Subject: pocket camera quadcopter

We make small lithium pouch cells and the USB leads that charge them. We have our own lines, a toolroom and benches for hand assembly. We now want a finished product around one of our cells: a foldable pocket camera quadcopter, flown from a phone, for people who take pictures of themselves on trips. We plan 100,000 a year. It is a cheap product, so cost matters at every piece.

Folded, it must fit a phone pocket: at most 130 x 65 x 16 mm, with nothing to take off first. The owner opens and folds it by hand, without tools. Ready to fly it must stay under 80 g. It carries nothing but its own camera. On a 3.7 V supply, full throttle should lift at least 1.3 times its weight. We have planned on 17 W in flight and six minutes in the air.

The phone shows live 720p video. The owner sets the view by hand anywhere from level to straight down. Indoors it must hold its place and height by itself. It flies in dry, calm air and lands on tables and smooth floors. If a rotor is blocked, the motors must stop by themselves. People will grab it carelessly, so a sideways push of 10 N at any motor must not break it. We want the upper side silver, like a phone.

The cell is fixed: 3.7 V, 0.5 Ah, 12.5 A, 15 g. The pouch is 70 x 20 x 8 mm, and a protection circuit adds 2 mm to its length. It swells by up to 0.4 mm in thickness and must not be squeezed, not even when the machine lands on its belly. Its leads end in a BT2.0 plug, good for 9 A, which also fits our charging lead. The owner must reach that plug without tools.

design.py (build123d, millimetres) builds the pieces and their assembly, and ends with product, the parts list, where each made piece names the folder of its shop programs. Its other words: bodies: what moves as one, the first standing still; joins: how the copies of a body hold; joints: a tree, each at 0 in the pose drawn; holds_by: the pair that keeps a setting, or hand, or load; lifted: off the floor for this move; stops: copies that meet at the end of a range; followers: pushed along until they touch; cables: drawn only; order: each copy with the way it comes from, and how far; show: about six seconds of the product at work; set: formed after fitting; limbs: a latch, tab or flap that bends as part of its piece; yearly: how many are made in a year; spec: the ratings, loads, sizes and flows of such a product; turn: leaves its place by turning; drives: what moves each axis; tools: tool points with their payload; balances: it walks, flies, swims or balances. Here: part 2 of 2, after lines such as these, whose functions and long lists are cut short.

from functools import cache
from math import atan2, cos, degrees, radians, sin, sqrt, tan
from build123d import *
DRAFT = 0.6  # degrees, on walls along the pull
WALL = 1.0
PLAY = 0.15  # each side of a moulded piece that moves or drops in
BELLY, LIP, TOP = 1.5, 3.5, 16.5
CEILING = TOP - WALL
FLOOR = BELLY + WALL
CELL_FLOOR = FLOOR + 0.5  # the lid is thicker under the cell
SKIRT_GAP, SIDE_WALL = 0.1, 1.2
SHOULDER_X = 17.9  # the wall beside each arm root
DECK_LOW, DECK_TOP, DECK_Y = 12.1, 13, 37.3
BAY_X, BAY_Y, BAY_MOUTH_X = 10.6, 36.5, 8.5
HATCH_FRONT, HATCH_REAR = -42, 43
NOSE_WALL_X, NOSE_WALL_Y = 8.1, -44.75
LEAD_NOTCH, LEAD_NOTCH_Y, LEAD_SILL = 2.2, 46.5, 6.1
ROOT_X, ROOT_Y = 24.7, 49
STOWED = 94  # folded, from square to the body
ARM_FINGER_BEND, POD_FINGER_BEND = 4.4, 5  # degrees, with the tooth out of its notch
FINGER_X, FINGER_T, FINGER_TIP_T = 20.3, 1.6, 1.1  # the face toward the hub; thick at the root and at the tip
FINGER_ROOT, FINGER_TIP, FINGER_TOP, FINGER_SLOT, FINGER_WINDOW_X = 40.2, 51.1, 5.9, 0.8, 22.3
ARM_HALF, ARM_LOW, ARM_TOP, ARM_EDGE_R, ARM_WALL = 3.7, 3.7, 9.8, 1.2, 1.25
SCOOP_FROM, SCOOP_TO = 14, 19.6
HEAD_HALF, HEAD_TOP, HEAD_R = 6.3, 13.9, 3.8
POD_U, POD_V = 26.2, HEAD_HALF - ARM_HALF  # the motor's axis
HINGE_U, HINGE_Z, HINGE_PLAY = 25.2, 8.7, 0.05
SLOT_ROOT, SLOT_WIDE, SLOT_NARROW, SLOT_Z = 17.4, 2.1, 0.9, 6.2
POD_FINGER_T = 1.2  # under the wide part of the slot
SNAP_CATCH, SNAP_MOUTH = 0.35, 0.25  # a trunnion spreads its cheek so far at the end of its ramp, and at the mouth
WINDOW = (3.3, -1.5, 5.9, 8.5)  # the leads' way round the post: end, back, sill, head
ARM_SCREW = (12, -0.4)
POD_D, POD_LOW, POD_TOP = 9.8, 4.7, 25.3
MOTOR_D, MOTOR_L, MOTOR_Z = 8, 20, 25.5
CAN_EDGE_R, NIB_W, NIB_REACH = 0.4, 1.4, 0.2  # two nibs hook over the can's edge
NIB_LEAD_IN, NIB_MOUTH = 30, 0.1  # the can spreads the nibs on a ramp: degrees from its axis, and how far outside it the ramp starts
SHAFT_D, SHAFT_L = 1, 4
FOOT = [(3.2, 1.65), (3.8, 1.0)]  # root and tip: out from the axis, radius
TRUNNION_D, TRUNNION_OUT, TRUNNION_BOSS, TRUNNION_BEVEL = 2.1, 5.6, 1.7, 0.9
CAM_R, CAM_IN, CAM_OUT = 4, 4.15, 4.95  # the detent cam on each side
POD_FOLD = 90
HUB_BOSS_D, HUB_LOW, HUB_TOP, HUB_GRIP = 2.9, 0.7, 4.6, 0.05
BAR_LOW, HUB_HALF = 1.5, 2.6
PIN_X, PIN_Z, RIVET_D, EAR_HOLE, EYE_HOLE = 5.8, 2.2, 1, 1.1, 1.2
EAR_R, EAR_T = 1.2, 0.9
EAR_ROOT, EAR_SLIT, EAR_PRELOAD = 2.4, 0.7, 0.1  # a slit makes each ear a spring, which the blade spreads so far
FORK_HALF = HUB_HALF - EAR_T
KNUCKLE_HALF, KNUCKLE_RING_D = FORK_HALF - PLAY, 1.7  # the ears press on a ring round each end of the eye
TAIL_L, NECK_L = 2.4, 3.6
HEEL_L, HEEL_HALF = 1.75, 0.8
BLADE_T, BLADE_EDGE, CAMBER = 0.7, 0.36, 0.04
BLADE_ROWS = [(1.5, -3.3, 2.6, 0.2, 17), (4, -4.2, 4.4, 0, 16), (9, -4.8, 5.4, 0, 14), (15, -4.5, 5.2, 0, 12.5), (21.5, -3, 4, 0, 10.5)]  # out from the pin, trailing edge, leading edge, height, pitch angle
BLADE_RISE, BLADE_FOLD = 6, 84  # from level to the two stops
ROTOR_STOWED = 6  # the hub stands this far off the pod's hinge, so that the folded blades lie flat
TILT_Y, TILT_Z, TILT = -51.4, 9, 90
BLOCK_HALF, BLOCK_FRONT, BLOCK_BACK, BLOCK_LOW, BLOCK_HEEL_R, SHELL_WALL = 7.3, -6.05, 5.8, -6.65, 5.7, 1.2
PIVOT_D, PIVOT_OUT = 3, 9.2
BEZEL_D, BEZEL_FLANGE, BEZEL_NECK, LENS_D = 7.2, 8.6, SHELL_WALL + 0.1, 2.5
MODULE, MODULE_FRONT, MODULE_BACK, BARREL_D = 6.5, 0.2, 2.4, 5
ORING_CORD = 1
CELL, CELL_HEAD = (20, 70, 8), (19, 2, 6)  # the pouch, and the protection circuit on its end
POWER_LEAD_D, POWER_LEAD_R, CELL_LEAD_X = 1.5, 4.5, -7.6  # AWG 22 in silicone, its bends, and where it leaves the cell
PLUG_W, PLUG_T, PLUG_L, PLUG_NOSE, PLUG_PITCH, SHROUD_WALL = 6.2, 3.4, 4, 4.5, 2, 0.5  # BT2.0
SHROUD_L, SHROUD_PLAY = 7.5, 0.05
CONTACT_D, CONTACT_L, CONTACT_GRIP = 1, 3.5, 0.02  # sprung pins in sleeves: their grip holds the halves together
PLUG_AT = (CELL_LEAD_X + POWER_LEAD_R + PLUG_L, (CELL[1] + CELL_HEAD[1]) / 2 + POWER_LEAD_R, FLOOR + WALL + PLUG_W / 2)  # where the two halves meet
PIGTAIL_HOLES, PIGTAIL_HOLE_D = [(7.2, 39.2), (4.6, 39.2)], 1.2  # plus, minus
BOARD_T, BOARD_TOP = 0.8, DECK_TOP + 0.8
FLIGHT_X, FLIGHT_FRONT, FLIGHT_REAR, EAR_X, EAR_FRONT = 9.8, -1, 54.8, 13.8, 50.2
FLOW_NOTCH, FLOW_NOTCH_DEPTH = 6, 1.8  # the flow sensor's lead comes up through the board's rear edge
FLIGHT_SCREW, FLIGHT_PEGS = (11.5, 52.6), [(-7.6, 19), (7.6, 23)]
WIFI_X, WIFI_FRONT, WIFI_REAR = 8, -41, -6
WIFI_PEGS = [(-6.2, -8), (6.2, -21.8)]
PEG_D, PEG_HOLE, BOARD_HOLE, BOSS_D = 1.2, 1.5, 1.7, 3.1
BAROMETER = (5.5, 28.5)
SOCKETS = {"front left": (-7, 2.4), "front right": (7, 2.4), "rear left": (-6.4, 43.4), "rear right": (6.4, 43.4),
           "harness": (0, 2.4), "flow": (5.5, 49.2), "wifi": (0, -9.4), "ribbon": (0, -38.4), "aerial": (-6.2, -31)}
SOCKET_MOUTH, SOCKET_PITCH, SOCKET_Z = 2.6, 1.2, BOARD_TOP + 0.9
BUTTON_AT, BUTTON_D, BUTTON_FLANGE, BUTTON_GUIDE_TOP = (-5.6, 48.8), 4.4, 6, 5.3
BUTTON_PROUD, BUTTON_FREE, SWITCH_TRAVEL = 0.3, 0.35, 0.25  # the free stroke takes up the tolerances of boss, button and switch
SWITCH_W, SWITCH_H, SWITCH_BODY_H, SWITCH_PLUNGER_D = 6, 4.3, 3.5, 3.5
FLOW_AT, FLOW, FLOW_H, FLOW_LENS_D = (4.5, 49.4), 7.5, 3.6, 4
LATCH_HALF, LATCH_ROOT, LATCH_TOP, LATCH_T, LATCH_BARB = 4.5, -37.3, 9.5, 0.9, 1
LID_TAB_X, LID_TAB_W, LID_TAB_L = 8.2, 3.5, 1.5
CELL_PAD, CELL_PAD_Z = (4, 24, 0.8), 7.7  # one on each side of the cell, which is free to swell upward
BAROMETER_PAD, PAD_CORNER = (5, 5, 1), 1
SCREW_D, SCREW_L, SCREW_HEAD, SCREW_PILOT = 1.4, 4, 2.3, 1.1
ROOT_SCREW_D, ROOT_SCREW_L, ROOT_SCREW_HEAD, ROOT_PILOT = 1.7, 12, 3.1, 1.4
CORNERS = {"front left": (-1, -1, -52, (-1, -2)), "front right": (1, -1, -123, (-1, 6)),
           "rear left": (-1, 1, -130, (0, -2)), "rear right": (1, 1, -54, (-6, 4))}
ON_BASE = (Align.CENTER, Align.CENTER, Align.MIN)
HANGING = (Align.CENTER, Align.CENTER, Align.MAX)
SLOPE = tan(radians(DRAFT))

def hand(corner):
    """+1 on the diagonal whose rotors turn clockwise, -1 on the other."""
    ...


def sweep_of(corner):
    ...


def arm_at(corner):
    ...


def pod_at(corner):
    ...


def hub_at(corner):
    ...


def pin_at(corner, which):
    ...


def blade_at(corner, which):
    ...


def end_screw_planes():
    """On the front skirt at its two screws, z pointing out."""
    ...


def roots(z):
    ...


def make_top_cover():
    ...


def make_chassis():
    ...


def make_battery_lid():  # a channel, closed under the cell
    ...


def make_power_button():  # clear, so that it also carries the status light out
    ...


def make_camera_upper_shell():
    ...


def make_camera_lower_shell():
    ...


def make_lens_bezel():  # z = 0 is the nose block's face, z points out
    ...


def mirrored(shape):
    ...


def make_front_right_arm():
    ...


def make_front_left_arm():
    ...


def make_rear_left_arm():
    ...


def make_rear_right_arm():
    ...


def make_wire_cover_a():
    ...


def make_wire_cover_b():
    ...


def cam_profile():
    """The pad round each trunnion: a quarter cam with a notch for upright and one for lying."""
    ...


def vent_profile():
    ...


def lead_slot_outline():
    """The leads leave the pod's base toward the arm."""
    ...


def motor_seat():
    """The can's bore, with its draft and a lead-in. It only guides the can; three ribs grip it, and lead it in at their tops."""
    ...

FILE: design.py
@cache
def make_motor_pod():
    seat = MOTOR_Z - MOTOR_L
    with BuildPart() as pod:
        with Locations((0, 0, POD_LOW)):
            Cylinder(POD_D / 2, POD_TOP - POD_LOW, align=ON_BASE)
        fillet(pod.edges().group_by(Axis.Z)[-1], 0.35)
        for (out, radius), z in zip(FOOT, (POD_LOW, 0)):
            with BuildSketch(Plane.XY.offset(z)):
                with Locations((out, 0)):
                    Circle(radius)
        loft()
        fillet(pod.edges().group_by(Axis.Z)[0], 0.6)
        for side in (-1, 1):
            with Locations((0, side * (CAM_IN + 1), POD_LOW)):  # the wall gives way to the cam
                Box(POD_D, 2, HINGE_Z + TRUNNION_BOSS - POD_LOW, align=ON_BASE, mode=Mode.SUBTRACT)
            extrude(cam_profile().moved(Pos(0, side * (CAM_IN - 0.5))), amount=CAM_OUT - CAM_IN + 0.5, dir=(0, side, 0))
        with Locations((HINGE_U - POD_U, 0, HINGE_Z)):
            Cylinder(TRUNNION_D / 2, 2 * TRUNNION_OUT, rotation=(90, 0, 0))
        with BuildSketch(Plane.XY.offset(HINGE_Z)):  # a bevel leads each trunnion into its ramp
            lead = HINGE_U - POD_U - TRUNNION_D / 2
            Polygon((lead, TRUNNION_OUT - SNAP_CATCH), (lead + TRUNNION_BEVEL, TRUNNION_OUT), (lead, TRUNNION_OUT), align=None)
            mirror(about=Plane.XZ)
        extrude(amount=TRUNNION_D, both=True, mode=Mode.SUBTRACT)
        add(motor_seat(), mode=Mode.SUBTRACT)
        with BuildSketch(Plane.YZ):
            edge, rim, crest = MOTOR_D / 2, POD_D / 2 - 0.35, MOTOR_Z - 0.03
            ramp_top = crest + (NIB_REACH + NIB_MOUTH) / tan(radians(NIB_LEAD_IN))
            Polygon((edge + 0.25, POD_TOP - 0.8), (rim, POD_TOP - 0.8), (rim, MOTOR_Z + 0.25), (edge + NIB_MOUTH, ramp_top),
                    (edge - NIB_REACH, crest), (edge, POD_TOP - 0.05), (edge, POD_TOP - 0.4), align=None)
            mirror(about=Plane.YZ)
        extrude(amount=NIB_W / 2, both=True)
        extrude(vent_profile(), amount=POD_D, both=True, mode=Mode.SUBTRACT)
        extrude(lead_slot_outline(), amount=seat - POD_LOW, mode=Mode.SUBTRACT)
    return pod.part


@cache
def make_propeller_hub():
    with BuildPart() as hub:
        with BuildSketch(Plane.XY.offset(BAR_LOW)):
            Rectangle(2 * PIN_X, 2 * HUB_HALF)
            with GridLocations(2 * PIN_X, 0, 2, 1):
                Rectangle(2 * (EAR_R + PLAY), 2 * FORK_HALF, mode=Mode.SUBTRACT)
            with GridLocations(2 * PIN_X, 2 * FORK_HALF - EAR_SLIT, 2, 2):
                SlotOverall(2 * (PIN_X - EAR_ROOT), EAR_SLIT, mode=Mode.SUBTRACT)
        extrude(amount=PIN_Z - BAR_LOW)
        for side in (-1, 1):  # each ear runs out into the bar, above and below, and so carries the blade's pull in line
            with BuildSketch(Plane.XZ.offset(side * (FORK_HALF + EAR_T / 2))):
                with BuildLine():
                    top, under = ((PIN_X + EAR_R * cos(radians(a)), PIN_Z + EAR_R * sin(radians(a))) for a in (102, 265))
                    Polyline(top, (0, PIN_Z), (0, BAR_LOW), under)
                    ThreePointArc(under, (PIN_X + EAR_R, PIN_Z), top)
                make_face()
                mirror(about=Plane.YZ)
            extrude(amount=EAR_T / 2, both=True)
        with Locations((-PIN_X, 0, PIN_Z), (PIN_X, 0, PIN_Z)):
            Cylinder(EAR_HOLE / 2, 3 * HUB_HALF, rotation=(90, 0, 0), mode=Mode.SUBTRACT)
        with BuildSketch(Plane.XZ) as boss:
            Polygon((0, HUB_LOW), (HUB_BOSS_D / 2, HUB_LOW), (HUB_BOSS_D / 2, PIN_Z), (HUB_BOSS_D / 2 - 0.1, HUB_TOP), (0, HUB_TOP), align=None)
            fillet(boss.vertices().group_by(Axis.Y)[-1].sort_by(Axis.X)[-1], 0.7)
        revolve(axis=Axis.Z)
        with BuildSketch(Plane.XZ):
            bore = (SHAFT_D - HUB_GRIP) / 2
            Polygon((0, HUB_LOW), (bore + 0.2, HUB_LOW), (bore, HUB_LOW + 0.3), (bore, SHAFT_L), (0, SHAFT_L), align=None)
        revolve(axis=Axis.Z, mode=Mode.SUBTRACT)
    return hub.part


def camber_line(row, y):
    """Height of the blade's middle surface in one row."""
    _, trailing, leading, height, pitch = row
    return height + y * tan(radians(pitch)) + 4 * CAMBER * (y - trailing) * (leading - y) / (leading - trailing)


@cache
def make_propeller_blade_ccw():  # x out from its pin, the leading edge toward +y
    with BuildPart() as blade:
        for row in BLADE_ROWS:
            x, trailing, leading = row[:3]
            stations = [(trailing, BLADE_EDGE), ((trailing + leading) / 2, BLADE_T), (leading, BLADE_EDGE)]
            back, face = ([(y, camber_line(row, y) + way * t / 2) for y, t in stations] for way in (1, -1))
            with BuildSketch(Plane.YZ.offset(x)):
                with BuildLine():
                    ThreePointArc(*face)
                    Line(face[-1], back[-1])
                    ThreePointArc(*reversed(back))
                    Line(back[0], face[0])
                make_face()
        loft()
        with BuildSketch(Plane.YZ):  # the neck runs from the knuckle into the blade
            Rectangle(2 * KNUCKLE_HALF, 2 * EAR_R - 0.2)
        with BuildSketch(Plane.YZ.offset(NECK_L)):
            with Locations((0, camber_line(BLADE_ROWS[1], 0))):
                Rectangle(2 * KNUCKLE_HALF - 1, 0.2, rotation=BLADE_ROWS[1][4])
        loft(ruled=True)
        with BuildSketch(Plane.XZ) as root:  # the tail lies on the hub when the blade pulls up
            Polygon((0, 0), (0, EAR_R), (-TAIL_L, EAR_R), (-TAIL_L, TAIL_L * tan(radians(BLADE_RISE))), align=None)
            fillet(root.vertices().group_by(Axis.Y)[-1].sort_by(Axis.X)[0], 0.3)
            Circle(EAR_R)
        extrude(amount=KNUCKLE_HALF, both=True)
        for side in (-1, 1):  # the rings' cones open the ears as the blade goes in
            with Locations(Plane((0, side * KNUCKLE_HALF, 0), z_dir=(0, side, 0))):
                Cone(EAR_R - 0.05, KNUCKLE_RING_D / 2, PLAY + EAR_PRELOAD, align=ON_BASE)
        with BuildSketch(Plane.XZ):  # the heel comes up under the hub when the blade is folded
            fold, under = radians(BLADE_FOLD), PIN_Z - BAR_LOW
            x, z = under * sin(fold) - HEEL_L * cos(fold), -HEEL_L * sin(fold) - under * cos(fold)
            Polygon((x, 0), (x, z), (x + 0.6, z), (x + 1.2, 0), align=None)
        extrude(amount=HEEL_HALF, both=True)
        Cylinder(EYE_HOLE / 2, 3 * HUB_HALF, rotation=(90, 0, 0), mode=Mode.SUBTRACT)
    return blade.part


def make_propeller_blade_cw():
    return mirrored(make_propeller_blade_ccw())


# ---------------------------------------------------------------- boards and pads

def flight_board_outline():
    right, left, floor = SOCKETS["flow"][0] + FLOW_NOTCH / 2, SOCKETS["flow"][0] - FLOW_NOTCH / 2, FLIGHT_REAR - FLOW_NOTCH_DEPTH
    notch = [(right + 0.5, FLIGHT_REAR), (right, floor + 0.5), (right - 0.5, floor), (left + 0.5, floor), (left, floor + 0.5), (left - 0.5, FLIGHT_REAR)]
    return [(-FLIGHT_X, FLIGHT_FRONT), (FLIGHT_X, FLIGHT_FRONT), (FLIGHT_X, EAR_FRONT - 1), (FLIGHT_X + 1, EAR_FRONT), (EAR_X, EAR_FRONT), (EAR_X, FLIGHT_REAR), *notch,
            (-EAR_X, FLIGHT_REAR), (-EAR_X, EAR_FRONT), (-FLIGHT_X - 1, EAR_FRONT), (-FLIGHT_X, EAR_FRONT - 1)]


def wifi_board_outline():
    return [(-WIFI_X, WIFI_FRONT), (WIFI_X, WIFI_FRONT), (WIFI_X, WIFI_REAR), (-WIFI_X, WIFI_REAR)]


def make_flight_board():
    with BuildPart() as board:
        with BuildSketch():
            Polygon(*flight_board_outline(), align=None)
            with Locations(*FLIGHT_PEGS):
                Circle(PEG_HOLE / 2, mode=Mode.SUBTRACT)
            with Locations((-FLIGHT_SCREW[0], FLIGHT_SCREW[1]), FLIGHT_SCREW):
                Circle(BOARD_HOLE / 2, mode=Mode.SUBTRACT)
        extrude(amount=BOARD_T)
    return board.part


def make_wifi_board():
    with BuildPart() as board:
        with BuildSketch():
            Polygon(*wifi_board_outline(), align=None)
            with Locations(*WIFI_PEGS):
                Circle(PEG_HOLE / 2, mode=Mode.SUBTRACT)
        extrude(amount=BOARD_T)
    return board.part


def foam_pad(width, length, thickness):
    with BuildPart() as pad:
        with BuildSketch():
            RectangleRounded(width, length, PAD_CORNER)
        extrude(amount=thickness)
    return pad.part


def make_cell_pad():
    return foam_pad(*CELL_PAD)


def make_barometer_pad():
    return foam_pad(*BAROMETER_PAD)


# ---------------------------------------------------------------- bought parts

def make_motor_can():  # 8 x 20 coreless motor; its front face on z = 0
    with BuildPart() as can:
        Cylinder(MOTOR_D / 2, MOTOR_L, align=HANGING)
        fillet(can.edges().group_by(Axis.Z)[-1], CAN_EDGE_R)
        Cylinder(1.5, 0.5, align=ON_BASE)
        with Locations((0, 0, -MOTOR_L)):  # the brush cap lies inside the rolled rim
            Cylinder(MOTOR_D / 2 - 0.5, 0.4, align=ON_BASE, mode=Mode.SUBTRACT)
        with PolarLocations(0.3 * MOTOR_D, 3, 90):
            Hole(0.35, 0.6)
        with Locations((0, 0, 0.5)):
            Hole(SHAFT_D / 2 + 0.03, MOTOR_L - 1.5)
    return can.part


def make_motor_shaft():
    with BuildPart() as shaft:
        with Locations((0, 0, SHAFT_L)):
            Cylinder(SHAFT_D / 2, SHAFT_L + MOTOR_L - 3, align=HANGING)
        chamfer(shaft.edges().group_by(Axis.Z)[-1], 0.1)
    return shaft.part


def make_cell():
    with BuildPart() as cell:
        with Locations((0, -CELL_HEAD[1] / 2)):
            Box(*CELL, align=ON_BASE)
        fillet(cell.edges().filter_by(Axis.Y), 1.2)
        with Locations((0, CELL[1] / 2, CELL[2] / 2)):
            Box(*CELL_HEAD)
    return cell.part


def plug_section(inset=0.0):
    """Both halves of the battery's connector stand on edge; two cut corners key them."""
    with BuildSketch(Plane.YZ) as section:
        Rectangle(PLUG_T - 2 * inset, PLUG_W - 2 * inset)
        chamfer(section.vertices().group_by(Axis.Y)[-1], 0.8 - inset / 2)
    return section.sketch


def plug_contacts(diameter):
    with BuildSketch(Plane.YZ.offset(PLUG_NOSE)) as contacts:
        with GridLocations(0, PLUG_PITCH, 1, 2):
            Circle(diameter / 2)
    return contacts.sketch


def make_battery_plug():  # on the cell's leads; its nose points to +x from x = 0
    with BuildPart() as plug:
        extrude(plug_section(), amount=PLUG_L, dir=(-1, 0, 0))
        extrude(plug_section(SHROUD_WALL + SHROUD_PLAY), amount=PLUG_NOSE, dir=(1, 0, 0))
        extrude(plug_contacts(CONTACT_D - CONTACT_GRIP), amount=PLUG_NOSE, dir=(-1, 0, 0), mode=Mode.SUBTRACT)
    return plug.part


def make_battery_socket():  # on the flight board's pigtail; its mouth on x = 0
    with BuildPart() as socket:
        extrude(plug_section(), amount=SHROUD_L, dir=(1, 0, 0))
        extrude(plug_section(SHROUD_WALL), amount=PLUG_NOSE, dir=(1, 0, 0), mode=Mode.SUBTRACT)
        extrude(plug_contacts(CONTACT_D), amount=CONTACT_L, dir=(-1, 0, 0))
    return socket.part


def make_camera_module():  # in the nose block's frame
    with BuildPart() as module:
        with Locations((0, MODULE_FRONT)):
            Box(MODULE, MODULE_BACK - MODULE_FRONT, MODULE, align=(Align.CENTER, Align.MIN, Align.CENTER))
        with BuildSketch(Plane.XZ.offset(-MODULE_FRONT)):
            Circle(BARREL_D / 2)
        extrude(amount=MODULE_FRONT - BLOCK_FRONT - WALL)
    return module.part


def make_camera_lens():  # in the bezel's frame
    with BuildPart() as lens:
        with Locations((0, 0, -WALL)):
            Cylinder(LENS_D / 2, WALL, align=ON_BASE)
        fillet(lens.edges().group_by(Axis.Z)[-1], 0.3)
    return lens.part


def make_flow_sensor():
    with BuildPart() as sensor:
        Box(FLOW, FLOW, FLOW_H, align=ON_BASE)
        Cylinder(FLOW_LENS_D / 2, 0.6, align=HANGING)
        chamfer(sensor.edges().group_by(Axis.Z)[0], 0.3)
    return sensor.part


def make_switch_body():  # 6 x 6 tactile switch on z = 0
    side = SWITCH_W / 2
    with BuildPart() as body:
        Box(SWITCH_W, SWITCH_W, SWITCH_BODY_H, align=ON_BASE)
        with Locations((0, 0, SWITCH_BODY_H)):
            Hole(SWITCH_PLUNGER_D / 2 + 0.1, SWITCH_H - SWITCH_BODY_H + SWITCH_TRAVEL)
        for y in (-2.25, 2.25):
            with BuildSketch(Plane.XZ.offset(y)):
                Polygon((side - 0.3, 1), (side + 0.4, 1), (side + 0.4, 0), (side + 1.5, 0), (side + 1.5, 0.3), (side + 0.7, 0.3), (side + 0.7, 1.3), (side - 0.3, 1.3), align=None)
                mirror(about=Plane.YZ)
            extrude(amount=0.35, both=True)
    return body.part


def make_switch_plunger():
    with BuildPart() as plunger:
        with Locations((0, 0, SWITCH_H)):
            Cylinder(SWITCH_PLUNGER_D / 2, 2 * (SWITCH_H - SWITCH_BODY_H), align=HANGING)
        chamfer(plunger.edges().group_by(Axis.Z)[-1], 0.15)
    return plunger.part


def tapping_screw(d, length, head, recess):
    """A cross-recessed screw from the outline of its head, listed from the shank up; the shank points to -z."""
    top = head[-1][1]
    with BuildPart() as screw:
        with BuildSketch(Plane.XZ):
            Polygon((0, -length), (0.25 * d, -length), (d / 2, 0.4 * d - length), *head, (0, top), align=None)
        revolve(axis=Axis.Z)
        for turn in (45, 135):
            with BuildSketch(Plane.XZ.rotated((0, 0, turn))):
                Polygon((-recess / 2, top), (-0.15, top - 0.4 * recess), (0.15, top - 0.4 * recess), (recess / 2, top), align=None)
            extrude(amount=0.17, both=True, mode=Mode.SUBTRACT)
    return screw.part


def make_countersunk_screw():  # z = 0 is the face that it is sunk into
    return tapping_screw(SCREW_D, SCREW_L, [(SCREW_D / 2, -0.6), (SCREW_HEAD / 2, -0.15), (SCREW_HEAD / 2, 0)], 1.4)


def make_board_screw():
    return tapping_screw(SCREW_D, SCREW_L, [(SCREW_D / 2, 0), (1.35, 0), (1.35, 0.67), (0.95, 1.15)], 1.4)


def make_root_screw():  # z = 0 is the face that it is sunk into
    rim = ROOT_SCREW_HEAD / 2
    return tapping_screw(ROOT_SCREW_D, ROOT_SCREW_L, [(ROOT_SCREW_D / 2, ROOT_SCREW_D / 2 - rim - 0.15), (rim, -0.15), (rim, 0)], 1.9)


def make_blade_rivet():  # DIN 7340 A, 1 x 0.2 x 6.5, as set: rolled over to a stop, so that it leaves the ears free to spring
    grip = 2 * (HUB_HALF + EAR_PRELOAD)
    with BuildPart() as rivet:
        Cylinder(RIVET_D / 2, grip)
        with Locations((0, 0, -grip / 2 - 0.125), (0, 0, grip / 2 + 0.125)):
            Cylinder(0.8, 0.25)
        fillet(rivet.edges().group_by(Axis.Z)[0] + rivet.edges().group_by(Axis.Z)[-1], 0.15)
        Hole(RIVET_D / 2 - 0.2)
    return rivet.part


def make_friction_ring():  # O-ring 3 x 1
    with BuildPart() as ring:
        Torus((PIVOT_D + ORING_CORD) / 2, ORING_CORD / 2)
    return ring.part


if __name__ == "__main__":
    nose = Location((0, TILT_Y, TILT_Z))
    lens = nose * Location((0, BLOCK_FRONT, 0), (90, 0, 0))
    switch = Location((*BUTTON_AT, DECK_TOP), (180, 0, 90))
    clockwise, anticlockwise = ([c for c in CORNERS if hand(c) == h] for h in (1, -1))
    pod, hub, can, shaft, rivet = make_motor_pod(), make_propeller_hub(), make_motor_can(), make_motor_shaft(), make_blade_rivet()
    blade_cw, blade_ccw, wire_cover_a, wire_cover_b = make_propeller_blade_cw(), make_propeller_blade_ccw(), make_wire_cover_a(), make_wire_cover_b()
    sunk_screw, root_screw, board_screw, ring, cell_pad = make_countersunk_screw(), make_root_screw(), make_board_screw(), make_friction_ring(), make_cell_pad()
    assembly = Compound(children=[
        Location() * make_chassis(),  # Chassis-1
        Location() * make_top_cover(),  # Top cover-1
        Location() * make_battery_lid(),  # Battery lid-1
        Location((0, 0, CELL_FLOOR)) * make_cell(),  # Battery-1
        Location(PLUG_AT) * make_battery_plug(),  # Battery plug-1
        Location(PLUG_AT) * make_battery_socket(),  # Battery socket-1
        *[Location((side * (BAY_X - (CELL_PAD_Z - FLOOR) * SLOPE), 0, CELL_PAD_Z), (0, -side * (90 + DRAFT), 0)) * cell_pad for side in (-1, 1)],  # Cell pad
        Location((0, 0, DECK_TOP)) * make_flight_board(),  # Flight board-1
        Location((0, 0, DECK_TOP)) * make_wifi_board(),  # WiFi board-1
        Location((*BAROMETER, CEILING - BAROMETER_PAD[2])) * make_barometer_pad(),  # Barometer pad-1
        Location((*FLOW_AT, FLOOR)) * make_flow_sensor(),  # Flow sensor-1
        Location(BUTTON_AT) * make_power_button(),  # Power button-1
        switch * make_switch_body(),  # Power switch-1
        switch * make_switch_plunger(),  # Switch plunger-1
        nose * make_camera_upper_shell(),  # Camera upper shell-1
        nose * make_camera_lower_shell(),  # Camera lower shell-1
        nose * make_camera_module(),  # Camera module-1
        lens * make_camera_lens(),  # Camera lens-1
        lens * make_lens_bezel(),  # Lens bezel-1
        *[nose * Location((side * (BLOCK_HALF + NOSE_WALL_X) / 2, 0, 0), (0, 90, 0)) * ring for side in (-1, 1)],  # Friction ring
        arm_at("front left") * make_front_left_arm(),  # Front left arm-1
        arm_at("front right") * make_front_right_arm(),  # Front right arm-1
        arm_at("rear left") * make_rear_left_arm(),  # Rear left arm-1
        arm_at("rear right") * make_rear_right_arm(),  # Rear right arm-1
        *[arm_at(c) * wire_cover_a for c in clockwise],  # Wire cover A
        *[arm_at(c) * wire_cover_b for c in anticlockwise],  # Wire cover B
        *[pod_at(c) * pod for c in CORNERS],  # Motor pod
        *[pod_at(c) * Pos(0, 0, MOTOR_Z) * can for c in CORNERS],  # Motor can
        *[hub_at(c) * shaft for c in CORNERS],  # Motor shaft
        *[hub_at(c) * hub for c in CORNERS],  # Propeller hub
        *[blade_at(c, k) * blade_cw for c in clockwise for k in (0, 1)],  # Propeller blade CW
        *[blade_at(c, k) * blade_ccw for c in anticlockwise for k in (0, 1)],  # Propeller blade CCW
        *[pin_at(c, k) * Rot(90, 0, 0) * rivet for c in CORNERS for k in (0, 1)],  # Blade rivet
        *[Location(at, (180, 0, 0)) * root_screw for at in roots(BELLY)],  # Root screw
        *[arm_at(c) * Location((ARM_SCREW[0], hand(c) * ARM_SCREW[1], ARM_LOW), (180, 0, 0)) * sunk_screw for c in CORNERS],  # Wire cover screw
        *[Location(plane) * sunk_screw for plane in end_screw_planes()],  # Cover screw
        *[Location((side * FLIGHT_SCREW[0], FLIGHT_SCREW[1], BOARD_TOP)) * board_screw for side in (-1, 1)],  # Board screw
    ])


# ---------------------------------------------------------------- product

def point(place, x=0, y=0, z=0):
    return [round(v, 3) for v in (place * Pos(x, y, z)).position]


def way(place, x=0, y=0, z=0):
    return [round(v, 4) for v in (place * Pos(x, y, z)).position - place.position]


def copies(corner):
    """The names of the copies at one corner."""
    n, of_hand = list(CORNERS).index(corner) + 1, [c for c in CORNERS if hand(c) == hand(corner)].index(corner) + 1
    letter, turn = ("A", "CW") if hand(corner) > 0 else ("B", "CCW")
    return {"arm": f"{corner.capitalize()} arm-1", "cover": f"Wire cover {letter}-{of_hand}", "cover screw": f"Wire cover screw-{n}",
            "pod": f"Motor pod-{n}", "can": f"Motor can-{n}", "shaft": f"Motor shaft-{n}", "hub": f"Propeller hub-{n}",
            "blades": [f"Propeller blade {turn}-{2 * of_hand - 1 + k}" for k in (0, 1)], "rivets": [f"Blade rivet-{2 * n - 1 + k}" for k in (0, 1)]}


def stowing(corner):
    """Joint values of one corner in the order of folding: rotor, blades, pod, arm."""
    _, _, heading, lifts = CORNERS[corner]
    rotor = (hand(corner) * (heading - arm_at(corner).orientation.Z - 90) + ROTOR_STOWED) % 180
    return [{f"{corner} rotor": round(rotor, 1)}, {f"{corner} blade {k + 1} fold": lifts[k] + BLADE_FOLD for k in (0, 1)},
            {f"{corner} pod fold": POD_FOLD}, {f"{corner} arm swing": sweep_of(corner) + STOWED}]


UP, DOWN = [0, 0, 1], [0, 0, -1]
bodies, joins, joints, stops, limbs, followers, drives, fit_arms, fit_propellers = {"fuselage": []}, [], [], [], [], [], [], [], []
for c, (side, end, _, lifts) in CORNERS.items():
    n, arm_frame, (rotor_set, blades_set, pod_set, arm_set) = copies(c), arm_at(c), stowing(c)
    bodies |= {f"{c} arm": [n["arm"], n["cover"], n["cover screw"]], f"{c} pod": [n["pod"], n["can"]], f"{c} propeller": [n["shaft"], n["hub"], *n["rivets"]],
               **{f"{c} blade {k + 1}": [n["blades"][k]] for k in (0, 1)}}
    joins += [[n["pod"], n["arm"], "snap"], [n["can"], n["pod"], "press"], [n["hub"], n["shaft"], "press"], *[[rivet_name, n["hub"], "stake"] for rivet_name in n["rivets"]]]
    joints += [{"name": f"{c} arm swing", "type": "hinge", "on": "fuselage", "moves": f"{c} arm", "at": point(arm_frame, z=HINGE_Z), "axis": [0, 0, hand(c)],
                "range": [0, sweep_of(c) + STOWED], "after": rotor_set | blades_set | pod_set, "holds_by": ["Chassis-1", n["arm"]]},
               {"name": f"{c} pod fold", "type": "hinge", "on": f"{c} arm", "moves": f"{c} pod", "at": point(arm_frame, HINGE_U, hand(c) * POD_V, HINGE_Z), "axis": way(arm_frame, y=1),
                "range": [0, POD_FOLD], "after": rotor_set | blades_set, "holds_by": [n["arm"], n["pod"]], "lifted": True},
               {"name": f"{c} rotor", "type": "hinge", "on": f"{c} pod", "moves": f"{c} propeller", "at": point(hub_at(c)), "axis": [0, 0, -hand(c)]},
               *[{"name": f"{c} blade {k + 1} fold", "type": "hinge", "on": f"{c} propeller", "moves": f"{c} blade {k + 1}", "at": point(pin_at(c, k)), "axis": way(pin_at(c, k), y=1),
                  "range": [lifts[k] - BLADE_RISE, lifts[k] + BLADE_FOLD], "after": rotor_set, "holds_by": [n["hub"], n["blades"][k]]} for k in (0, 1)]]
    stops += [*[{"joint": f"{c} arm swing", "at": at, "between": [n["arm"], "Chassis-1"]} for at in (0, sweep_of(c) + STOWED)],
              *[{"joint": f"{c} pod fold", "at": at, "between": [n["pod"], n["arm"]]} for at in (0, POD_FOLD)],
              *[{"joint": f"{c} blade {k + 1} fold", "at": lifts[k] + at, "between": [n["blades"][k], n["hub"]]} for k in (0, 1) for at in (-BLADE_RISE, BLADE_FOLD)]]
    finger_box = [sorted((side * (FINGER_X - FINGER_T - 0.5), side * (FINGER_WINDOW_X - 0.2))), sorted((end * (FINGER_ROOT + 0.2), end * (FINGER_TIP + 0.5))), [BELLY - 0.1, FINGER_TOP + 0.1]]
    limbs += [{"name": f"{c} arm detent", "of": "Chassis-1", "box": list(zip(*finger_box)), "at": [side * (FINGER_X - FINGER_T / 2), end * FINGER_ROOT, LIP], "axis": [0, 0, -hand(c)], "range": [0, ARM_FINGER_BEND]},
              {"name": f"{c} pod detent", "of": n["arm"], "box": [[SLOT_ROOT, -2 * HEAD_HALF, ARM_LOW - 0.1], [POD_U + CAM_R, 2 * HEAD_HALF, SLOT_Z]],
               "at": point(arm_frame, SLOT_ROOT, hand(c) * POD_V, ARM_LOW + POD_FINGER_T / 2), "axis": way(arm_frame, y=1), "range": [0, POD_FINGER_BEND]}]
    followers += [{"joint": f"{c} arm detent", "between": [f"{c} arm detent", n["arm"]], "toward": -1}, {"joint": f"{c} pod detent", "between": [f"{c} pod detent", n["pod"]], "toward": -1}]
    # 0.78 mN m an ampere: 1.8 A lasting; 5 A for the first hundredths of a second. Hover takes 1.4 A at 20,550 rpm.
    # Behind 0.5 ohm of winding, 0.09 of switch, plug and leads, and 0.05 of cell, plug and shunt for all four, 3.7 V give 2.1 A, 24,900 rpm and 26 g of lift
    drives.append({"joint": f"{c} rotor", "by": [n["can"], n["shaft"]], "rated": 0.0013, "peak": 0.004, "speed": 172800, "brake": False})
    fit_arms += [{"group": f"{c} pod", "steps": [{"put": [n["pod"]]}, {"put": [n["can"], n["shaft"]], "from": UP, "travel": 25}]},
                 {"group": f"{c} arm", "steps": [{"put": [n["arm"]]}, {"put": [f"@{c} pod"], "from": way(arm_frame, x=1), "travel": 12},
                                                 {"put": [n["cover"]], "from": DOWN, "travel": 5}, {"put": [n["cover screw"]], "from": DOWN, "travel": 6}]},
                 {"put": [f"@{c} arm"], "from": UP, "travel": 18}]
    fit_propellers += [{"group": f"{c} propeller", "steps": [{"put": [n["hub"]]}, {"put": n["blades"], "from": UP, "travel": 6},
                                                             *[{"put": [n["rivets"][k]], "from": way(pin_at(c, k), y=-1), "travel": 8} for k in (0, 1)]]},
                       {"put": [f"@{c} propeller"], "from": UP, "travel": 8}]


def run(d, finish, *stations):
    return {"d": d, "finish": finish, "through": [list(station) for station in stations]}


def socket_wire(name, contact, contacts, mouth):
    """Where one core enters a socket on top of a board. Contacts count from 0, left to right for one who looks into the mouth."""
    (x, y), across = SOCKETS[name], (contact - (contacts - 1) / 2) * SOCKET_PITCH
    return [x + (SOCKET_MOUTH - 1) * mouth[0] - across * mouth[1], y + (SOCKET_MOUTH - 1) * mouth[1] + across * mouth[0], SOCKET_Z]


def motor_lead(corner, k):
    """From the brush cap under the pod's rim, along the arm, round the post and through the wall to its socket. Lead 0 is plus, on the first contact."""
    side, end = CORNERS[corner][:2]
    arm, frame, h, s = f"{corner} arm", arm_at(corner), hand(corner), 2 * k - 1
    z = (WINDOW[2] + WINDOW[3]) / 2 + 0.4 * s
    route = [(f"{corner} pod", point(frame, POD_U, h * (POD_V + 1.2 * s), MOTOR_Z - MOTOR_L + 0.4), DOWN),
             (f"{corner} pod", point(frame, POD_U - 2, h * (POD_V + 1.2 * s), POD_LOW - 0.8), way(frame, x=-1)),
             (arm, point(frame, SCOOP_TO, h * (POD_V + 1.9 * s), ARM_LOW + 1.8), way(frame, -1, 0, 0.55)),
             (arm, point(frame, ARM_SCREW[0] + 1, h * 1.8, z), way(frame, x=-1)),
             (arm, point(frame, 4, h * 1.8, z), way(frame, x=-1)),
             (arm, point(frame, 0.5, h * 2.55, z), way(frame, x=-1)),
             ("fuselage", [side * (ROOT_X - 1.5), end * LEAD_NOTCH_Y, z], [-side, 0, 0]),
             ("fuselage", [side * (SHOULDER_X - SIDE_WALL / 2), end * LEAD_NOTCH_Y, z], [-side, 0, 0])]
    if end < 0:
        lane = side * (WIFI_X + 1.15) + 0.4 * s
        route += [("fuselage", [side * 12 + 0.4 * s, -42.5, DECK_TOP - 1.5 + 0.4 * s], [-0.6 * side, 0.6, 0.55]), ("fuselage", [lane, -DECK_Y + 1, DECK_TOP + 0.9], [0, 1, 0]),
                  ("fuselage", [lane, WIFI_REAR - 3, DECK_TOP + 0.9], [0, 1, 0]), ("fuselage", socket_wire(corner, k, 2, (0, -1)), [0, 1, 0])]
    else:
        route += [("fuselage", [side * (14.8 + 0.5 * s), (LEAD_NOTCH_Y + SOCKETS[corner][1]) / 2 + 0.4 * s * side, DECK_TOP - 1.5 + 0.4 * s], [-0.2 * side, -0.4, 1]),
                  ("fuselage", [side * (FLIGHT_X + 1), socket_wire(corner, k, 2, (side, 0))[1], SOCKET_Z], [-side, 0, 0]),
                  ("fuselage", socket_wire(corner, k, 2, (side, 0)), [-side, 0, 0])]
    return run(0.7, (("red pvc", "blue pvc") if h > 0 else ("white pvc", "black pvc"))[k], *route)


def power_lead(k, *stations):
    return run(POWER_LEAD_D, ("red silicone", "black silicone")[k], *[("fuselage", *station) for station in stations])


def battery_lead(k):
    """From the protection circuit round a quarter turn into the cell's plug. Lead 0 is plus, and lies above."""
    x, y, z = PLUG_AT[0], PLUG_AT[1], PLUG_AT[2] + PLUG_PITCH * (0.5 - k)
    return power_lead(k, ([CELL_LEAD_X, y - POWER_LEAD_R, z], [0, 1, 0]), ([x - PLUG_L, y, z], [1, 0, 0]))

def pigtail(k):
    """From the socket in a loop over the flow sensor to its hole in the flight board. Drawn straight, it brings the socket 15 out of the hatch."""
    x, y, z, r = PLUG_AT[0] + SHROUD_L, PLUG_AT[1], PLUG_AT[2] + PLUG_PITCH * (0.5 - k), POWER_LEAD_R
    return power_lead(k, ([x, y, z], [1, 0, 0]), ([x + r, y + r, z + 1], [0, 1, 0.2]), ([x, y + 2 * r + 1, z + 2.2], [-1, 0, 0.15]),
                      ([x - r - k, y + r + 0.5, DECK_TOP - 1.6 - 1.3 * k], [0, -1, 0.1 + 0.2 * k]), ([*PIGTAIL_HOLES[k], DECK_TOP], [0.6 - 0.2 * k, -0.6, 0.5]))


def harness_core(k):
    return run(0.6, ("red pvc", "black pvc", "yellow pvc", "green pvc", "white pvc")[k],
               ("fuselage", socket_wire("wifi", 4 - k, 5, (0, 1)), [0, 1, 0]), ("fuselage", socket_wire("harness", k, 5, (0, -1)), [0, 1, 0]))


def flow_core(k):
    """From the sensor's rear edge, up through the notch in the flight board, and forward into its socket."""
    plug, y = socket_wire("flow", k, 4, (0, 1)), FLIGHT_REAR - FLOW_NOTCH_DEPTH / 2
    return run(0.5, ("red pvc", "black pvc", "yellow pvc", "green pvc")[k], ("fuselage", [plug[0], FLOW_AT[1] + FLOW / 2 - 0.5, FLOOR + FLOW_H], UP),
               ("fuselage", [plug[0], y, DECK_TOP - 1], UP), ("fuselage", [plug[0], y, SOCKET_Z - 1.5], UP), ("fuselage", [plug[0], y - 1.5, SOCKET_Z], [0, -1, 0]), ("fuselage", plug, [0, -1, 0]))


# The ribbon is 6.5 wide; it is given by its thickness along its middle line, simplified. Its slack for the tilt lies in a fold between the lid's latch and the Wi-Fi board
camera_ribbon = run(0.2, "amber polyimide", ("camera", [0, TILT_Y + MODULE_BACK, TILT_Z], [0, 1, 0]), ("camera", [0, TILT_Y + BLOCK_BACK, TILT_Z], [0, 1, 0]),
                    *[("fuselage", [0, y, z], heading) for y, z, heading in (
                        (WIFI_FRONT, LATCH_TOP + 0.5, [0, 1, 0.1]), (-39.2, LATCH_TOP + 0.6, [0, 1, 0]), (-38.5, LATCH_TOP + 1.8, UP), (-39.2, DECK_TOP - 0.5, [0, -1, 0]),
                        (WIFI_FRONT - 0.3, DECK_TOP - 0.5, [0, -1, 0]), (WIFI_FRONT - 1.2, DECK_TOP + 0.4, UP), (WIFI_FRONT - 0.3, BOARD_TOP + 0.5, [0, 1, 0]), (SOCKETS["ribbon"][1], BOARD_TOP + 0.5, [0, 1, 0]))])
# A quarter wave of wire; its far end is free
aerial = run(0.4, "grey pvc", ("fuselage", [*SOCKETS["aerial"], BOARD_TOP], [-0.5, -0.6, 0.6]), ("fuselage", [-WIFI_X - 1.3, -36, CEILING - 0.5], [-0.1, -1, 0]),
             ("fuselage", [-12, -46, CEILING - 0.8], [0, -1, 0]), ("fuselage", [-12, -53.5, 9.5], DOWN), ("fuselage", [-12, -53.5, 5.5], DOWN))

folded = [{name: value for c in CORNERS for name, value in stowing(c)[stage].items()} for stage in range(4)]
MOTOR = "coreless motor 8 x 20, shaft 1 x 4, 3.7 V, 1.8 A, 45000 rpm, winding 0.5 ohm, AWG 28 leads with plug"
BATTERY = "lithium polymer pouch cell 802070, 3.7 V 0.5 Ah, 25C, with BT2.0 plug, and a protection circuit that has its own thermistor"
SWITCH = "tactile switch 6 x 6 x 4.3, surface mount, 1.6 N"
CAMERA = "720p camera module 6.5 x 6.5 with JPEG encoder, lens and 24-way ribbon, 2.8 V 0.15 W"


def moulded(name, material="ABS", finish="black plastic"):
    return {name: {"folder": name.lower().replace(" ", "_"), "material": material, "finish": finish}}


def self_tapping(name, d, start, length, finish, grams):
    return {"bought": name, "material": "steel", "finish": finish, "grams": grams, "threads": [{"male": True, "d": d, "pitch": -0.45, "from": [0, 0, -start], "to": [0, 0, -length]}]}


SUNK_SCREW = self_tapping("countersunk cross-head screw for plastics 1.4 x 4", SCREW_D, 0.6, SCREW_L, "nickel", 0.05)

product = {
    "name": "Foldable pocket camera quadcopter",
    "yearly": 100000,
    "pieces": {
        **moulded("Chassis"), **moulded("Top cover", finish="silver paint"), **moulded("Battery lid"), **moulded("Power button", "PC", "clear"),
        **moulded("Camera upper shell", finish="silver paint"), **moulded("Camera lower shell", finish="silver paint"), **moulded("Lens bezel"),
        **moulded("Front left arm"), **moulded("Front right arm"), **moulded("Rear left arm"), **moulded("Rear right arm"),
        **moulded("Wire cover A"), **moulded("Wire cover B"), **moulded("Motor pod", "PA6"), **moulded("Propeller hub", "PA6"),
        **moulded("Propeller blade CW", "PA6", "#38383a plastic"), **moulded("Propeller blade CCW", "PA6", "#38383a plastic"),
        "Flight board": {"folder": "flight_board", "material": "FR4", "finish": "green"},
        "WiFi board": {"folder": "wifi_board", "material": "FR4", "finish": "blue"},
        "Cell pad": {"folder": "cell_pad", "material": "foam", "finish": "dark grey foam"},
        "Barometer pad": {"folder": "barometer_pad", "material": "foam", "finish": "dark grey foam"},
        "Motor can": {"bought": MOTOR, "material": "steel, nickel plated", "finish": "nickel", "grams": 4.66},
        "Motor shaft": {"bought": MOTOR, "material": "stainless steel", "finish": "steel", "grams": 0.18},
        "Battery": {"bought": BATTERY, "material": "foil pouch, lithium polymer", "finish": "silver foil", "grams": 15},
        "Battery plug": {"bought": "BT2.0 plug on the cell's leads, keyed, two 1 mm contacts, 9 A, 15 A peak", "material": "pa6", "finish": "white plastic", "grams": 0.2},
        "Battery socket": {"bought": "BT2.0 socket with AWG 22 pigtail, keyed, two 1 mm contacts, 9 A, 15 A peak", "material": "pa6", "finish": "white plastic", "grams": 0.5},
        "Camera module": {"bought": CAMERA, "material": "plastic and silicon", "finish": "black plastic", "grams": 0.5},
        "Camera lens": {"bought": CAMERA, "material": "glass", "finish": "#a01020 plastic", "grams": 0.01},
        "Flow sensor": {"bought": "optical flow camera module 7.5 x 7.5 with lens and four-core lead, 3.3 V 0.07 W", "material": "plastic and silicon", "finish": "black plastic", "grams": 0.6},
        "Power switch": {"bought": SWITCH, "material": "pa6", "finish": "black plastic", "grams": 0.25},
        "Switch plunger": {"bought": SWITCH, "material": "pom", "finish": "grey plastic", "grams": 0.025},
        "Friction ring": {"bought": "ORING 3x1"},
        "Blade rivet": {"bought": "tubular rivet DIN 7340 A 1 x 0.2 x 6.5", "material": "steel", "finish": "blackened steel", "grams": 0.03, "set": True},
        "Board screw": {"bought": "TAPPING 1.4x4"},
        "Cover screw": SUNK_SCREW,
        "Wire cover screw": SUNK_SCREW,
        "Root screw": self_tapping("countersunk cross-head screw for plastics 1.7 x 12", ROOT_SCREW_D, 0.85, ROOT_SCREW_L, "blackened steel", 0.18),
    },
    "bodies": bodies | {"camera": ["Camera upper shell-1", "Camera lower shell-1", "Camera module-1", "Camera lens-1", "Lens bezel-1", "Friction ring-1", "Friction ring-2"],
                        "button": ["Power button-1"], "plunger": ["Switch plunger-1"]},
    "joins": joins + [["Camera upper shell-1", "Camera lower shell-1", "glue"], ["Camera lens-1", "Camera module-1", "glue"], ["Flow sensor-1", "Chassis-1", "glue"], ["Power switch-1", "Flight board-1", "solder"],
                      ["Cell pad-1", "Chassis-1", "glue"], ["Cell pad-2", "Chassis-1", "glue"], ["Barometer pad-1", "Top cover-1", "glue"], ["Battery lid-1", "Chassis-1", "snap"],
                      ["Battery plug-1", "Battery socket-1", "press"]],
    "joints": joints + [
        {"name": "camera tilt", "type": "hinge", "on": "fuselage", "moves": "camera", "at": [0, TILT_Y, TILT_Z], "axis": [1, 0, 0], "range": [0, TILT], "holds_by": ["Friction ring-1", "Chassis-1"], "lifted": True},
        # The switch's own dome pushes plunger and button back; the button's weight takes up the free stroke
        {"name": "power button", "type": "slide", "on": "fuselage", "moves": "button", "at": [*BUTTON_AT, FLOOR], "axis": UP, "range": [0, BUTTON_FREE + SWITCH_TRAVEL], "holds_by": "hand"},
        {"name": "switch stroke", "type": "slide", "on": "fuselage", "moves": "plunger", "at": [*BUTTON_AT, DECK_TOP - SWITCH_BODY_H], "axis": UP, "range": [0, SWITCH_TRAVEL]}],
    "stops": stops + [{"joint": "camera tilt", "at": 0, "between": ["Camera upper shell-1", "Top cover-1"]}, {"joint": "camera tilt", "at": TILT, "between": ["Camera lower shell-1", "Chassis-1"]},
                      {"joint": "power button", "at": 0, "between": ["Power button-1", "Chassis-1"]}, {"joint": "switch stroke", "at": SWITCH_TRAVEL, "between": ["Switch plunger-1", "Power switch-1"]}],
    "limbs": limbs,
    "followers": followers + [{"joint": "switch stroke", "between": ["Switch plunger-1", "Power button-1"], "toward": -1}],
    "drives": drives,
    "tools": [{"on": "Camera lens-1", "at": [0, TILT_Y + BLOCK_FRONT, TILT_Z], "payload_kg": 0}],
    "balances": True,
    # VBAT: the cell, 3.7 V, 12.5 A, through a BT2.0 connector (9 A, 15 A peak) and a pigtail of AWG 22, soldered into J1 of the flight board, then the shunt R1.
    #   To charge it, the lid comes off, the connector is drawn out of the hatch and parted, and the cell goes on a USB charging lead.
    #   Four motors, 1.4 A each in hover and 2.1 A at full throttle: low-side MOSFETs Q1 to Q4 (5 A), chopped at 100 kHz, with flyback diodes, sockets J2 to J5 (3 A), two leads of AWG 28 each.
    #   The controller reads shunt and cell. It starts the motors one by one, holds the throttle so that the current stays under 9 A and the cell over 3.2 V,
    #   and cuts all four within 0.1 s when a blocked rotor draws more than its throttle explains.
    #   Wi-Fi board, 0.35 A: J6, five cores (VBAT, ground, enable, two serial lines).
    # +3V3 of the flight board: regulator U4, 0.6 A, latched on by the power button and let go by it or by the app's stop, which cuts all four drives.
    #   The switch carries only the regulator's enable line and the key's divider, 0.2 mA.
    #   Controller, current amplifier, inertial chip and barometer on the board; flow sensor, 20 mA: J7, four cores.
    # +3V3, +2V8 and +1V2 of the Wi-Fi board: its own regulators, for the radio and, by the ribbon, the camera.
    #   The camera's JPEG frames, about 50 KB at 720p, pass through the radio's PSRAM: 15 a second are 6 Mbit/s.
    "cables": [*[motor_lead(c, k) for c in CORNERS for k in (0, 1)], *map(battery_lead, range(2)), *map(pigtail, range(2)), *map(harness_core, range(5)), *map(flow_core, range(4)), camera_ribbon, aerial],
    "order": [
        {"put": ["Chassis-1"]}, *fit_arms,
        {"put": ["Power button-1", "Flow sensor-1"], "from": UP, "travel": 15},
        {"group": "flight board", "steps": [{"put": ["Flight board-1"]}, {"put": ["Power switch-1", "Switch plunger-1"], "from": DOWN, "travel": 5}]},
        {"put": ["@flight board"], "from": UP, "travel": 10}, {"put": ["Board screw-1", "Board screw-2"], "from": UP, "travel": 8},
        {"put": ["WiFi board-1"], "from": UP, "travel": 5},
        {"group": "optics", "steps": [{"put": ["Camera module-1", "Camera lens-1"]}, {"put": ["Lens bezel-1"], "from": [0, -1, 0], "travel": 5}]},
        {"group": "nose", "steps": [{"put": ["Camera lower shell-1"]}, {"put": ["@optics"], "from": UP, "travel": 8}, {"put": ["Camera upper shell-1"], "from": UP, "travel": 8},
                                    {"put": ["Friction ring-1"], "from": [-1, 0, 0], "travel": 4}, {"put": ["Friction ring-2"], "from": [1, 0, 0], "travel": 4}]},
        {"put": ["@nose"], "from": UP, "travel": 15},
        {"group": "top", "steps": [{"put": ["Top cover-1"]}, {"put": ["Barometer pad-1"], "from": DOWN, "travel": 13}]},
        {"put": ["@top"], "from": UP, "travel": 25},
        {"put": ["Cover screw-1", "Cover screw-2"], "from": [0, -1, 0], "travel": 6}, {"put": [f"Root screw-{n}" for n in (1, 2, 3, 4)], "from": DOWN, "travel": 14},
        *fit_propellers,
        *[{"put": [f"Cell pad-{n}"], "path": [[-2 * side, 0, 0], [0, 0, -12]]} for n, side in ((1, -1), (2, 1))], {"put": ["Battery-1"], "from": DOWN, "travel": 12},
        {"group": "connector", "steps": [{"put": ["Battery socket-1"]}, {"put": ["Battery plug-1"], "from": [-1, 0, 0], "travel": 6}]}, {"put": ["@connector"], "from": DOWN, "travel": 15},
        {"put": ["Battery lid-1"], "turn": {"at": [0, HATCH_REAR - PLAY, FLOOR], "axis": [1, 0, 0], "angle": 7}, "path": [[0, -LID_TAB_L - 0.2, -0.2], [0, 0, -12]]}],
    "show": [{"move": {"power button": BUTTON_FREE + SWITCH_TRAVEL}, "seconds": 0.2}, {"move": {"power button": 0}, "seconds": 0.2},
             {"move": {name: value + 1800 for name, value in folded[0].items()} | {"camera tilt": 25}, "seconds": 2.4, "steady": True},
             {"move": folded[1] | {"camera tilt": 0}, "seconds": 0.6}, {"move": folded[2], "seconds": 0.6}, {"move": folded[3], "seconds": 1},
             *[{"move": dict.fromkeys(folded[stage], 0), "seconds": seconds} for stage, seconds in ((3, 1), (2, 0.5), (1, 0.5))]],
    "spec": {"size": [135, 180, 30], "grams": 72, "volts": 3.7, "watts": 17, "run_hours": 0.1},
}
